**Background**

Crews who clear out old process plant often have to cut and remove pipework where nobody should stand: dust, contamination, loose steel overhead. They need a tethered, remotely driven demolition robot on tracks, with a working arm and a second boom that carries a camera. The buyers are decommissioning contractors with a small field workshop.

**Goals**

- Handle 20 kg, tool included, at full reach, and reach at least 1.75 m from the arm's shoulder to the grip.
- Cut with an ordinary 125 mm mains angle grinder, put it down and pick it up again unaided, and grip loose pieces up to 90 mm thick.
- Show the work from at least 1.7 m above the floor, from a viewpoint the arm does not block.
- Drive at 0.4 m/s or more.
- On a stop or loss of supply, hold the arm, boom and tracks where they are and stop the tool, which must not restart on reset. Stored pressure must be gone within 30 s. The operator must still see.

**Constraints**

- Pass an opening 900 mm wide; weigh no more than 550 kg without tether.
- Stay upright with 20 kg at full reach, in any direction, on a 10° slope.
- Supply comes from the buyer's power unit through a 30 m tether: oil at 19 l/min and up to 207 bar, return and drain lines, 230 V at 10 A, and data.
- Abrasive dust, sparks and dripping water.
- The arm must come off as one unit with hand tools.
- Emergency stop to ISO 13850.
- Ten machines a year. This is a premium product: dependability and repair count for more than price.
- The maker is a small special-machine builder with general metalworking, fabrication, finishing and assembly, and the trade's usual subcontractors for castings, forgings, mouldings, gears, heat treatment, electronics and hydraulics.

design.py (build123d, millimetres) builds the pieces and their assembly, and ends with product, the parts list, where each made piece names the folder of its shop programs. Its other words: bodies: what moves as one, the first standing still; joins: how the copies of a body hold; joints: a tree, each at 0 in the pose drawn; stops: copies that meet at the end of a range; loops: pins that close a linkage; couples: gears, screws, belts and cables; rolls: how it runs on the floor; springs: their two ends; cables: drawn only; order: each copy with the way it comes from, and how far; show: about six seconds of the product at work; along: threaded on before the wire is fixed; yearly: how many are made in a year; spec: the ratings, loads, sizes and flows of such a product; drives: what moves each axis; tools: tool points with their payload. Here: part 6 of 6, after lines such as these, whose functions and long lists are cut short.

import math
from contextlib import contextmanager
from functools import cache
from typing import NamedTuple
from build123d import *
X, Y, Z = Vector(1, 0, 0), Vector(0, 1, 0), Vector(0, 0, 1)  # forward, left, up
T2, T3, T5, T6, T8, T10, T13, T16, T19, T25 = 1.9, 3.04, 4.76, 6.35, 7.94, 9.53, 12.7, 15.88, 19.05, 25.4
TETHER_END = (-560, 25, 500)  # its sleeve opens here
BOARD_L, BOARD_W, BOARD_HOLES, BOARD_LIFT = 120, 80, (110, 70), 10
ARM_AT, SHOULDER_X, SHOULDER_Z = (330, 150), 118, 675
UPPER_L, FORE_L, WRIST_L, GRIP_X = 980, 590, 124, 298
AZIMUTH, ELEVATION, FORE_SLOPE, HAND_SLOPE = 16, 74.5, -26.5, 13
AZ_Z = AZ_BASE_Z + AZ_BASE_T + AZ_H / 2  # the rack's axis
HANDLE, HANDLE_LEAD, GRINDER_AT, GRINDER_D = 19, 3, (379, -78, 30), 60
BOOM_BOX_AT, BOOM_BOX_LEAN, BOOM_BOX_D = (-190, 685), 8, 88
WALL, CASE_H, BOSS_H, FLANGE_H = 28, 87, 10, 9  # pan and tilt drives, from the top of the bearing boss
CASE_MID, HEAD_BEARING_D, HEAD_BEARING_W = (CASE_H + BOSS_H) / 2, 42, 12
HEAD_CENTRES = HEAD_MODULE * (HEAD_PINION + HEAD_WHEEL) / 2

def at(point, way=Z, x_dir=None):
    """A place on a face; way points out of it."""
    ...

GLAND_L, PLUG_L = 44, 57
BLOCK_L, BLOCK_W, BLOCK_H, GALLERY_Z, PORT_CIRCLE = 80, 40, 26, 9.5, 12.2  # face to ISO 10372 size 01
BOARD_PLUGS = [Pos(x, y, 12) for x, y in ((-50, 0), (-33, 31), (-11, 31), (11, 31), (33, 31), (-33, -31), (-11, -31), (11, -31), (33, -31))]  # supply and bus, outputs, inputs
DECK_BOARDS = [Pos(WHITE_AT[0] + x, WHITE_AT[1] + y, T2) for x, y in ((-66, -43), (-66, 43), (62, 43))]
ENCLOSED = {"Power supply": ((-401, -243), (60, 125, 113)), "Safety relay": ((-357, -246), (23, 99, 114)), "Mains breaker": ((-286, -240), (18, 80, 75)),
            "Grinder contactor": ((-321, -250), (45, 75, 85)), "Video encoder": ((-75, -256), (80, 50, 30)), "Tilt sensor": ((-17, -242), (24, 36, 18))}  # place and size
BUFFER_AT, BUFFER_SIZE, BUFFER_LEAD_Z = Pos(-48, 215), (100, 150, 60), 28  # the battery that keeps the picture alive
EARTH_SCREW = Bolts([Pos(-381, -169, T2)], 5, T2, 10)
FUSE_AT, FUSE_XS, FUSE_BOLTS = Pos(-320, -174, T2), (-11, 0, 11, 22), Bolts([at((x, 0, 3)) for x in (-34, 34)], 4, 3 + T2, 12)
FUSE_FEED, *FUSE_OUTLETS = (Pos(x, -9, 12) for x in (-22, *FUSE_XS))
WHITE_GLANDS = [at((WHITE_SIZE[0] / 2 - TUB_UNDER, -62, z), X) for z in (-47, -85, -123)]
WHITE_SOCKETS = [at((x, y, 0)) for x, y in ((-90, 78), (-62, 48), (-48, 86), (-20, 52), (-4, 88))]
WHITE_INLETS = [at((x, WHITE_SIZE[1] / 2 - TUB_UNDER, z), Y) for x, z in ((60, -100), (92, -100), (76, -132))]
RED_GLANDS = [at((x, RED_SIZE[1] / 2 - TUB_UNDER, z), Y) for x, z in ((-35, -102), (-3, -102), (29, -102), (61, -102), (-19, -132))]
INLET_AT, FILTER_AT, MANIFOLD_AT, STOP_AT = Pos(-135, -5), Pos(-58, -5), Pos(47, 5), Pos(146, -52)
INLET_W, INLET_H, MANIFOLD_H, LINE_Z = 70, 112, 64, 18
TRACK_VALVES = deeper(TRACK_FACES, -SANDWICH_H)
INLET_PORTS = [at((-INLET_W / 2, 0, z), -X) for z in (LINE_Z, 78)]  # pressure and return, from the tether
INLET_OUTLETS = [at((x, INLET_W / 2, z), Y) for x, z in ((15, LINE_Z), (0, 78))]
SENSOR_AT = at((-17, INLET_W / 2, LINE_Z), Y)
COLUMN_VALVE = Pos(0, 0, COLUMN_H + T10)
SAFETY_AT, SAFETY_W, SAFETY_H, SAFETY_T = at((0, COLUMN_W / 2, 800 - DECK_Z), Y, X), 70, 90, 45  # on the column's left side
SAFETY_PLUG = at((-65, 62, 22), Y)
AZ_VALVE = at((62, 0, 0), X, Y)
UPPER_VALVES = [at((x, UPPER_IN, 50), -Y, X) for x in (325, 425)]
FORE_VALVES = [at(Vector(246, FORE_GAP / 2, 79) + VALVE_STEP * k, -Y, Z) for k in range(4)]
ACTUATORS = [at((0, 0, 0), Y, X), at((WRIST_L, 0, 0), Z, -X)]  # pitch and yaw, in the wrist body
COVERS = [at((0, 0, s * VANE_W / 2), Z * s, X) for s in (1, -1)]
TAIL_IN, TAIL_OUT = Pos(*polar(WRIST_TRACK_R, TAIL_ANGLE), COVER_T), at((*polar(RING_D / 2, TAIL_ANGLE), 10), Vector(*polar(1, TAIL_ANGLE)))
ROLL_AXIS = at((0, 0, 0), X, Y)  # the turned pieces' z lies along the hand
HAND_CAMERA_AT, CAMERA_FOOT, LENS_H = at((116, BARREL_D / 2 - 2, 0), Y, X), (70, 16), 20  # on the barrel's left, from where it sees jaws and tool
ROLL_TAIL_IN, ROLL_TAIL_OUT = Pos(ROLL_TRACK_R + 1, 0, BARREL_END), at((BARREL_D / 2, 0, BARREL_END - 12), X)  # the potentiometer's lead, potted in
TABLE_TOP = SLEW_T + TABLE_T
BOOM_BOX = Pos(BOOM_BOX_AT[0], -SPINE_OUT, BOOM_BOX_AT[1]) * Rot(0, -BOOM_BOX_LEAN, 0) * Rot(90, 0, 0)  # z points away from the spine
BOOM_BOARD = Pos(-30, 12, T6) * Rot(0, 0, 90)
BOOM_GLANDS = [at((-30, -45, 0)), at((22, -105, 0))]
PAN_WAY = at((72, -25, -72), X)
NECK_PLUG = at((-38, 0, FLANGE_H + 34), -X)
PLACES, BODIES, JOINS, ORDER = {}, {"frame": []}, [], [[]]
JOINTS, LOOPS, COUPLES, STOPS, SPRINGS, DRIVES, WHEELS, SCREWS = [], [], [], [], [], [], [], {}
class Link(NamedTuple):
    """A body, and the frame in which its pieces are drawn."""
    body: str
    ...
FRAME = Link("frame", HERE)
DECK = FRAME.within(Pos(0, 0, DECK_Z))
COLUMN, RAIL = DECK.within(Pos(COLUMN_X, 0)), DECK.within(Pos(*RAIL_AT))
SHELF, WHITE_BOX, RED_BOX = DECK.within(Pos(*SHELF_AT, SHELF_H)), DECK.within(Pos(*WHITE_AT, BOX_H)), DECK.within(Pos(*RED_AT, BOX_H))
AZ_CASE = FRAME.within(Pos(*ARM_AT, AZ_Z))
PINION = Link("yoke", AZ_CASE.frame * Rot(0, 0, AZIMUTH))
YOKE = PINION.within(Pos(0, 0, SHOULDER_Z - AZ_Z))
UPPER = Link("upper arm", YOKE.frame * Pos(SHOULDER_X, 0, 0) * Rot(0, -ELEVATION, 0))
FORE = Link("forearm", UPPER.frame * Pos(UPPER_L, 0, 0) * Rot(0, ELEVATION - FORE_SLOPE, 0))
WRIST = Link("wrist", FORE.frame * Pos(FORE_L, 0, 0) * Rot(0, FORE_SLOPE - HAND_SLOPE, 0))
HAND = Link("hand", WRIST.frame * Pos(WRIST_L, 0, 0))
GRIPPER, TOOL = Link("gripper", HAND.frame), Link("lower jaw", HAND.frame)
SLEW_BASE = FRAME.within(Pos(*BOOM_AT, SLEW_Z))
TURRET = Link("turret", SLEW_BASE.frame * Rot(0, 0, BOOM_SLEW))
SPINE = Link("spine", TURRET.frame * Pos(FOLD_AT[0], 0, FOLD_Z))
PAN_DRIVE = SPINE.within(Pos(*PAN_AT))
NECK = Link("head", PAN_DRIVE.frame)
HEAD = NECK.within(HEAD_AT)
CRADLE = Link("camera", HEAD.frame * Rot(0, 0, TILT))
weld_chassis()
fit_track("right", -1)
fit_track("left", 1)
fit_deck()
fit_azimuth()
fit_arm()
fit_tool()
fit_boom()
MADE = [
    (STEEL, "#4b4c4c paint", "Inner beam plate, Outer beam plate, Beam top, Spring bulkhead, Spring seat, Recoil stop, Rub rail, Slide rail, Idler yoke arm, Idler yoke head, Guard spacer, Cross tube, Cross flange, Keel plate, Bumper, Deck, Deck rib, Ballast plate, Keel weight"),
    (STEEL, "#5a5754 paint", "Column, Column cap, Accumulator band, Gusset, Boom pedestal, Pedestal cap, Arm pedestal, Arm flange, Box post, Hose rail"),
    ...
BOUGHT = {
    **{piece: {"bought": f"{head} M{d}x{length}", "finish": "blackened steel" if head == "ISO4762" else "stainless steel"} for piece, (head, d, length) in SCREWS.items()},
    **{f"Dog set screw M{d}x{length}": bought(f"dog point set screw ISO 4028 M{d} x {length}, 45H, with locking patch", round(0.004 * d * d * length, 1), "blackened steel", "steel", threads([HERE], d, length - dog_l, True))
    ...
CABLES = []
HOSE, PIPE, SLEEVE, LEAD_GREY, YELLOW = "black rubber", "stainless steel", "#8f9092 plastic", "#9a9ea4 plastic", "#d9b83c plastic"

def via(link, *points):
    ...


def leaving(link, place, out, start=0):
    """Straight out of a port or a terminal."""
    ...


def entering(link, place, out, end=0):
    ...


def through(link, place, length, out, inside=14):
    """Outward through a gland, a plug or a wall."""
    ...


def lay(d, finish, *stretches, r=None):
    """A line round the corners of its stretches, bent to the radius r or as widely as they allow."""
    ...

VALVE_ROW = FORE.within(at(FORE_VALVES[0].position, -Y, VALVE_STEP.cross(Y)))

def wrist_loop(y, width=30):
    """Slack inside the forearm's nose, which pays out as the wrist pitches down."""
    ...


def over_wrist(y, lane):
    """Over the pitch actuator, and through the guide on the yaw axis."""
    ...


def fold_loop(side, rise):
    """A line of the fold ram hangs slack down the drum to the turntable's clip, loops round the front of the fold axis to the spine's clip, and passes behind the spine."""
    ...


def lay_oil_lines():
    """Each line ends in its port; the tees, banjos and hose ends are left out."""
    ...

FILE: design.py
def lay_leads():
    red = lambda k, out, inside=10: through(RED_BOX, RED_GLANDS[k], GLAND_L, out, inside)
    white = lambda place, out, length=GLAND_L: through(WHITE_BOX, place, length, out)
    socket = lambda k, out: white(WHITE_SOCKETS[k], out, PLUG_L)
    cap = lambda link, out: entering(link, Pos(0, 0, BLOCK_H + 40), out)
    valves, boards = VALVE_ROW, [DECK.within(place * Pos(0, 0, BOARD_LIFT)) for place in DECK_BOARDS]

    def terminal(name, x, s, out):
        (cx, cy), (_, length, height) = ENCLOSED[name]
        return entering(DECK, at((cx + x, cy + s * (length / 2 - 14), height - 7), Y * s), out)

    # supply and stop circuit
    lay(9, HOSE, via(FRAME, TETHER_END, (-500, 20, 420), (-490, 24, 337), (-388, 24, 337)), red(0, 50)[::-1])
    lay(6, HOSE, via(FRAME, TETHER_END, (-505, 33, 420), (-495, 33, 320), (-372, 33, 320)), red(4, 50)[::-1])
    lay(7, HOSE, via(FRAME, TETHER_END, (-505, 45, 420), (-495, 42, 325), (-400, 42, 325), (-330, -20, 300), (-170, -20, 300), (-125, 42, 325), (-30, 42, 322)), white(WHITE_INLETS[1], 40)[::-1])
    lay(9, HOSE, red(1, 50), via(FRAME, (-190, -30, 345), (-130, 22, 337), (-60, 22, 330)), white(WHITE_INLETS[0], 35)[::-1])
    lay(7, HOSE, white(WHITE_INLETS[2], 40), via(DECK.within(BUFFER_AT), (0, -115, BUFFER_LEAD_Z), (0, -87, BUFFER_LEAD_Z)))  # to the buffer battery and back, four cores
    lay(5, HOSE, red(2, 25), via(FRAME, (-170, -70, 350)), entering(SHELF.within(STOP_AT), at((0, 0, -45), -Z), 28))
    lay(5, LEAD_GREY, red(2, 22), via(FRAME, (-350, -78, 355), (-390, -110, 440), (-315, -75, 640)), entering(SHELF.within(INLET_AT), at((50, 0, INLET_H + 89), X), 45))
    lay(5, HOSE, red(2, 28), via(FRAME, (-190, -40, 325), (-130, 14, 325), (-40, 14, 325), (93, 72, 420)), entering(COLUMN.within(SAFETY_AT), SAFETY_PLUG, 60), r=40)
    for k, name, x in ((0, "Mains breaker", 0), (1, "Power supply", 22), (1, "Safety relay", 0), (1, "Grinder contactor", -12), (2, "Safety relay", 7), (3, "Grinder contactor", 10), (4, "Safety relay", -7)):
        lay(3, HOSE, leaving(RED_BOX, RED_GLANDS[k], -24, -10), terminal(name, x, 1, 26))
    fuses = DECK.within(FUSE_AT)
    lay(3, "red plastic", terminal("Power supply", 27, 1, 24)[::-1], entering(fuses, FUSE_FEED, 60))
    lay(2, "red plastic", leaving(fuses, FUSE_OUTLETS[0], 35), entering(RED_BOX, RED_GLANDS[1], -24, -10))
    for outlet, x in zip(FUSE_OUTLETS[1:], (-4, 3, 10)):
        lay(3, "red plastic", leaving(fuses, outlet, 72 + x), terminal("Safety relay", x, 1, 26))
    for (one, x0), (other, x1), out in ((("Power supply", 18), ("Safety relay", -6), 16), (("Safety relay", 6), ("Grinder contactor", -10), 24), (("Power supply", -18), ("Grinder contactor", 8), 20),
                                        (("Mains breaker", 2), ("Grinder contactor", 17), 24)):
        lay(3, HOSE, terminal(one, x0, -1, out)[::-1], *[via(DECK, (-352, -314, 135))] * (x0 < 0), terminal(other, x1, -1, out + 10))
    for start in (leaving(RED_BOX, RED_GLANDS[0], -26, -10), terminal("Power supply", 10, 1, 26)[::-1]):
        lay(3, "green plastic", start, entering(DECK, EARTH_SCREW.places[0], 35, 5))  # protective earth of tether and power supply; the screw bonds tub and deck, the posts bond the lid
    lay(9, YELLOW, red(3, 35), via(FRAME, (-190, -50, 365), (-135, 32, 352), (-40, 40, 352), (60, 75, 272), (215, 70, 272), (340, 50, 285), (470, 80, 350)),
        via(FRAME.within(Pos(*ARM_AT) * Rot(0, 0, AZIMUTH)), (250, -90, 310), (330, -90, 235), (493, -90, 180), (737, -90, 262)),
        via(YOKE, (950, -90, -340), (1160, -90, -250), (1245, -90, -30), (1260, -90, 300)), via(TOOL, (185, -95, -110), (150, -85, -20), (150, -78, 30), (GRINDER_AT[0] - 200, *GRINDER_AT[1:])))

    # inside the white box
    for place, board, *plugs in ((WHITE_SOCKETS[0], 1, 1, 2), (WHITE_SOCKETS[1], 1, 5, 7), (WHITE_SOCKETS[2], 1, 3, 6), (WHITE_SOCKETS[3], 0, *range(1, 9)), (WHITE_SOCKETS[3], 2, 2, 3, 6),
                                 (WHITE_SOCKETS[4], 2, 1, 5), (WHITE_INLETS[0], 2, 0, 4), (WHITE_GLANDS[0], 2, 0), (WHITE_GLANDS[1], 2, 0)):
        for plug in plugs:
            lay(3, LEAD_GREY, leaving(WHITE_BOX, place, -34, -14), entering(boards[board], BOARD_PLUGS[plug], 32))
    for a, b in ((2, 1), (1, 0)):
        lay(4, HOSE, leaving(boards[a], BOARD_PLUGS[0], 30), entering(boards[b], BOARD_PLUGS[0], 30))
    lay(4, LEAD_GREY, leaving(WHITE_BOX, WHITE_INLETS[1], -50, -14), via(DECK, (-50, -205, 45)), terminal("Video encoder", 22, 1, 30))
    lay(4, LEAD_GREY, leaving(WHITE_BOX, WHITE_GLANDS[2], -30, -14), via(DECK, (-35, -304, 40)), terminal("Video encoder", 15, -1, 35))
    lay(3, LEAD_GREY, leaving(WHITE_BOX, WHITE_GLANDS[1], -40, -14), via(DECK, (-45, -312, 62), (-75, -312, 40)), terminal("Video encoder", 0, -1, 38)[1:])
    lay(4, HOSE, leaving(boards[2], BOARD_PLUGS[0], 35), via(DECK, (-100, -215, 52)), terminal("Video encoder", -22, 1, 24))
    lay(3, HOSE, leaving(WHITE_BOX, WHITE_INLETS[0], -28, -14), entering(WHITE_BOX, WHITE_INLETS[2], -28, -14))  # the live rail runs by way of the buffer battery
    lay(3, HOSE, leaving(WHITE_BOX, WHITE_INLETS[2], -24, -14), via(DECK, (-48, -130, 58), (-70, -200, 50)), terminal("Video encoder", 0, 1, 26))
    lay(3, HOSE, terminal("Video encoder", 34, 1, 26)[::-1], terminal("Tilt sensor", 0, 1, 22))

    # valves and sensor on the carrier
    for valve in TRACK_VALVES:
        for y in (-58, 58):
            lay(5, LEAD_GREY, socket(0, 150 + y / 4), entering(SHELF.within(MANIFOLD_AT * valve), Pos(0, y, 76), 45 + y / 4))
    lay(5, LEAD_GREY, socket(1, 150), via(FRAME, (-300, -30, 660), (-330, 160, 580)), entering(SHELF.within(INLET_AT), SENSOR_AT, 125, 52))
    lay(8, HOSE, socket(2, 160), via(FRAME, (-60, -65, 760), (30, 0, 900), (60, 0, 1090)), cap(COLUMN.within(COLUMN_VALVE), 80))
    lay(5, HOSE, cap(COLUMN.within(COLUMN_VALVE), 60)[::-1], via(FRAME, (278, -58, 1065)), fold_loop(0, 5.3), entering(Link("fold barrel", PLACES["Fold ram barrel"][0]), at((85, 0, -21), -Z), 115), r=50)
    lay(6, HOSE, socket(4, 70), via(FRAME, (-20, -40, 530), (60, 90, 420), (190, 150, 330)), via(DECK.within(Pos(*ARM_AT)), (-70, 0, 60), (-35, 0, 60), (-40, 0, 150), (-13, 0, 150)))
    lay(4, HOSE, via(FRAME, (125, 120, 375), (240, 40, 400), (420, 40, 440), (490, 100, AZ_Z)), cap(AZ_CASE.within(AZ_VALVE), 35))

    # the arm's harness, and the hand camera's lead; each branch starts on the harness, whose cores and plugs are left out
    lay(8, HOSE, socket(3, 110), via(FRAME, (-50, -60, 650), (40, 80, 660), (150, 110, 620)), via(YOKE, (-110, -28, -35), (0, -26, 10)),
        via(UPPER, (20, -22, 62), (110, -22, 38), (200, -45, 48), (780, -45, 52), (900, -26, 105), (960, -26, 120)), via(FORE, (-135, -26, 40), (-40, -26, 54), (70, -26, 62)), via(valves, (12, 60, 71), (12, -215, 71)), r=90)
    for place in UPPER_VALVES:
        lay(3, HOSE, via(UPPER, (place.position.X - 40, -45, 49)), cap(UPPER.within(place), 20))
    lay(3, HOSE, via(UPPER, (65, -22, 50), (20, 0, 80), (10, 88, 80), (0, 88, 13)))
    lay(3, HOSE, via(UPPER, (840, -35, 78), (850, 0, 112), (900, 88, 100), (UPPER_L - 30, 88, 50), (UPPER_L, 88, 13)))
    for place in FORE_VALVES:
        lay(3, HOSE, via(FORE.within(place), (12, 28, 71), (0, 0, BLOCK_H + 41.6)))
    lay(4, HOSE, via(valves, (12, -200, 71), (10, -226, 71)), via(FORE, (468, 8, 34)), wrist_loop(8)[1:], via(WRIST, (45, 15, 76), (62, 20, 55)))
    tail = lambda link, mouth, foil: via(link.within(mouth), (0, 0, 5)) + via(link.within(foil), (0, 0, mouth.position.Z - foil.position.Z), (0, 0, 0))
    for place in ACTUATORS:
        lay(1, HOSE, via(WRIST, (62, 20, 55)), tail(WRIST.within(place * COVERS[0]), TAIL_OUT, TAIL_IN), r=3)
    lay(1, HOSE, via(WRIST, (62, 20, 55), (66, 12, 72)), over_wrist(0, 5)[1:], via(HAND, (85, 30, 54), (140, 52, 28)), tail(HAND.within(ROLL_AXIS), ROLL_TAIL_OUT, ROLL_TAIL_IN), r=3)
    over_deck = lambda k: white(WHITE_GLANDS[k], 45 - 10 * k) + via(FRAME, (150, -280, 308 - 12 * k), (150, -190, 308 - 12 * k), (250, -110 + 25 * k, 294 - 12 * k))
    lay(6, YELLOW, over_deck(2), via(FRAME, (400, -10, 300), (480, 40, 450)), via(YOKE, (195, -90, -20), (295, -90, 165), (380, -90, 366), (450, -70, 690)),
        via(FORE, (125, -25, -10), (150, -28, 70)), via(valves, (-12, 30, 71), (-12, -232, 71)), via(FORE, (472, 24, 22)), wrist_loop(24, 38)[1:], over_wrist(24, 9),
        via(HAND, (68, 72, 58)), entering(HAND.within(HAND_CAMERA_AT), at((-21, 0, LENS_H - 2), -X), 25))

    # the boom
    lid = SPINE.within(BOOM_BOX * Pos(0, 0, T6 + BOOM_BOX_D))
    lay(9, HOSE, over_deck(0), via(FRAME, (258, -110, 600)), via(TURRET, (-95, 40, 335)), entering(TURRET, Pos(0, 0, TABLE_TOP + 236), 48))
    lay(8, HOSE, over_deck(1), via(FRAME, (240, -75, 700)), via(SPINE, (-215, -20, 300), (-120, -80, 430), (-160, -215, 480)), through(lid, BOOM_GLANDS[1], PLUG_L, 40)[::-1])
    for plug in range(7):
        lay(3, LEAD_GREY, leaving(lid, BOOM_GLANDS[plug == 0], -32, -14), entering(SPINE.within(BOOM_BOX * BOOM_BOARD * Pos(0, 0, BOARD_LIFT)), BOARD_PLUGS[plug], 20))
    loop = lambda more: through(lid, BOOM_GLANDS[0], PLUG_L, 30) + via(SPINE, (-232, -190, 510), (-252, -150, 400), (-185 + more, -150, 300), (-85 + more, -145, 380), (-72 + more, -140, 530))
    lay(7, YELLOW, loop(0), through(PAN_DRIVE, PAN_WAY, 0, 30, 30)[::-1])
    lay(7, YELLOW, loop(12), via(SPINE, (-95, -170, 830), (-200, -180, 975)), via(NECK, (-150, -60, 40)), through(NECK, NECK_PLUG, PLUG_L, 45)[::-1])
    lay(4, LEAD_GREY, leaving(NECK, NECK_PLUG, -38, -14), via(HEAD, (-80, 0, -CASE_MID)))
    for case, start, *corners in ((PAN_DRIVE, (42, -25, -72), (-60, -25, -72), (-98, 0, -68)), (HEAD, (-80, 0, -CASE_MID), (-62, 0, -60), (-70, 15, -72), (-98, 12, -68))):
        lay(3, HOSE, via(case, start, *corners, (-98, HEAD_CENTRES - 10.7, -67.5)))
        lay(3, HOSE, via(case, start, (start[0] / 8, -32, -62), (0, -13, -60)))
    lay(7, LEAD_GREY, leaving(CRADLE, at((168, -52, FLANGE_H - 28), -Y), 130), via(NECK, (-190, 10, 320), (-195, 10, 180), (-165, 0, 50)), leaving(NECK, NECK_PLUG, PLUG_L + 25, PLUG_L)[::-1])
    lay(5, LEAD_GREY, leaving(CRADLE, at((106, -162, FLANGE_H + T13 + 19), -Y), 45), via(NECK, (-170, 40, 240), (-185, 20, 140), (-155, 0, 52)), leaving(NECK, NECK_PLUG, PLUG_L + 20, PLUG_L)[::-1])


# Oil: 19 l/min at 207 bar from a power unit at the tether's far end; inlet block, filter, check valve and manifold, then one pressure and one return line to every valve. The tracks get 150 bar.
#   The accumulator hangs on the pressure line through its safety block. The roll motor drains by the tether's third line.
# Mains: 230 V 10 A by the tether, first red gland; the breaker feeds the power supply and, through the contactor, the grinder (4.8 A, fourth red gland, yellow cord).
# 24 V, 15 A, from the power supply to the fuse block beside it (2.5 mm2), and from there as four rails; all but the second go by the second red gland to the white box, with 0 V:
#   3 A fuse, live, 1.5 A and 0.5 A to charge (0.5 mm2): the buffer battery, by the third white inlet, and behind it video encoder, tilt sensor, both cameras and the lamp,
#     so that the operator still sees after a stop and, for an hour, without mains;
#   3 A fuse, 1.9 A (0.5 mm2): the safety relay itself, and by its first contact the dump valve and the safety block (third red gland);
#   5 A fuse, by its second contact, 4 A (0.75 mm2): the boards;
#   7.5 A fuse, by its third contact, 5 A (1.5 mm2): the slew motor.
# Stop circuit: two channels through the deck's button (third red gland) and the console's in series; the console's reset button comes with them (six cores, fifth red gland).
#   The relay cuts the 24 V of all drives, of the dump valve (0.9 A), which unloads the pump, and of the safety block (0.9 A), which shuts the accumulator off and vents the pressure line;
#   the lock valves shut, the track and slew brakes close, the contactor drops, and the accumulator bleeds down in about 10 s, none of it through the filter.
#   It resets only while the contactor's break contact is shut.
# 5 V, 0.1 A, on each driver board, for its logic and potentiometers. Each board has a 5 A fuse, four bridges limited to 2 A and four 12-bit inputs; RS-485 joins them and the tilt sensor to the encoder's gateway.
# Board 1: servo valves of shoulder, elbow, pitch and yaw (20 mA) with their potentiometers; fourth white socket, arm harness (six valves and five potentiometers: 27 of its 32 poles).
# Board 2: both track valves (0.8 A; first socket), oil sensor (second), fold valve and the fold ram's sensor (third).
#   A track valve's two coils share a bridge through diodes in their plugs; the track brakes lift by oil pressure. Unused channels of boards 2 to 4 are spare.
# Board 3: azimuth valve and potentiometer (fifth socket); roll and grip valves and the roll potentiometer (arm harness); the contactor's coil (0.2 A) on its fourth bridge,
#   by the second red gland. The bridges wake up off, so the grinder runs only on command and never restarts with a reset.
# Board 4, in the boom box (second white gland): pan and tilt motors (0.6 A) with their angle sensors; with zoom camera and lamp, 18 of the 19 poles of the two yellow leads' plug. The video goes on to the encoder.
# Slew motor with its own drive, brake and encoder: 5 A and RS-485, first white gland. Hand camera: third white gland, to the video encoder.
lay_oil_lines()
lay_leads()

product = {
    "name": "Tracked demolition robot with hydraulic arm and camera boom",
    "yearly": 10,
    "pieces": {**{name: {"folder": name.lower().replace(" ", "_"), "material": material, "finish": finish} for material, finish, names in MADE for name in names.split(", ")}, **BOUGHT},
    # Ranges are each joint's own; the controller keeps the arm, the boom and the column apart.
    "bodies": BODIES, "joins": JOINS, "joints": JOINTS, "loops": LOOPS, "couples": COUPLES, "stops": STOPS, "springs": SPRINGS, "drives": DRIVES, "order": ORDER[0], "cables": CABLES,
    "rolls": {"along": [1, 0, 0], "wheels": WHEELS},
    "tools": [{"on": "Palm-1", "at": HAND.point(GRIP_X, 0, 0), "payload_kg": 20}],  # at full reach it tips with 42 kg ahead and 47 sideways; with 20, on a slope of 14 degrees; beyond 10 the controller blocks reaching out
    "spec": {"grams": 480000,
             "flows": [{"of": "oil", "bar": bar, "bore": 5, "in": SHELF.within(INLET_AT * a).point(0, 0, -4), "out": SHELF.within(INLET_AT * b).point(0, 0, -4)}
                       for bar, a, b in ((207, INLET_PORTS[0], INLET_OUTLETS[0]), (5, INLET_OUTLETS[1], INLET_PORTS[1]))]},
    "show": [
        {"move": {"grip": 10}, "seconds": 0.6},
        {"move": {"grip": 0}, "seconds": 0.6},
        {"move": {"roll": 200, "azimuth": -12, "shoulder": -18, "elbow": 14, "boom slew": -30, "camera pan": 25, "camera tilt": -15}, "seconds": 1.5},
        {"move": {"shoulder": -52, "elbow": 22, "wrist pitch": 20, "wrist roll": 90, "boom fold": 20, "camera tilt": 5}, "seconds": 1.5},
        {"move": {"azimuth": 30, "wrist yaw": -30, "camera pan": 50}, "seconds": 1.5},
        {"move": {"azimuth": 0, "shoulder": 0, "elbow": 0, "wrist pitch": 0, "wrist yaw": 0, "wrist roll": -90, "boom slew": 0, "boom fold": 0, "camera pan": 0, "camera tilt": 0}, "seconds": 2},
    ],
}
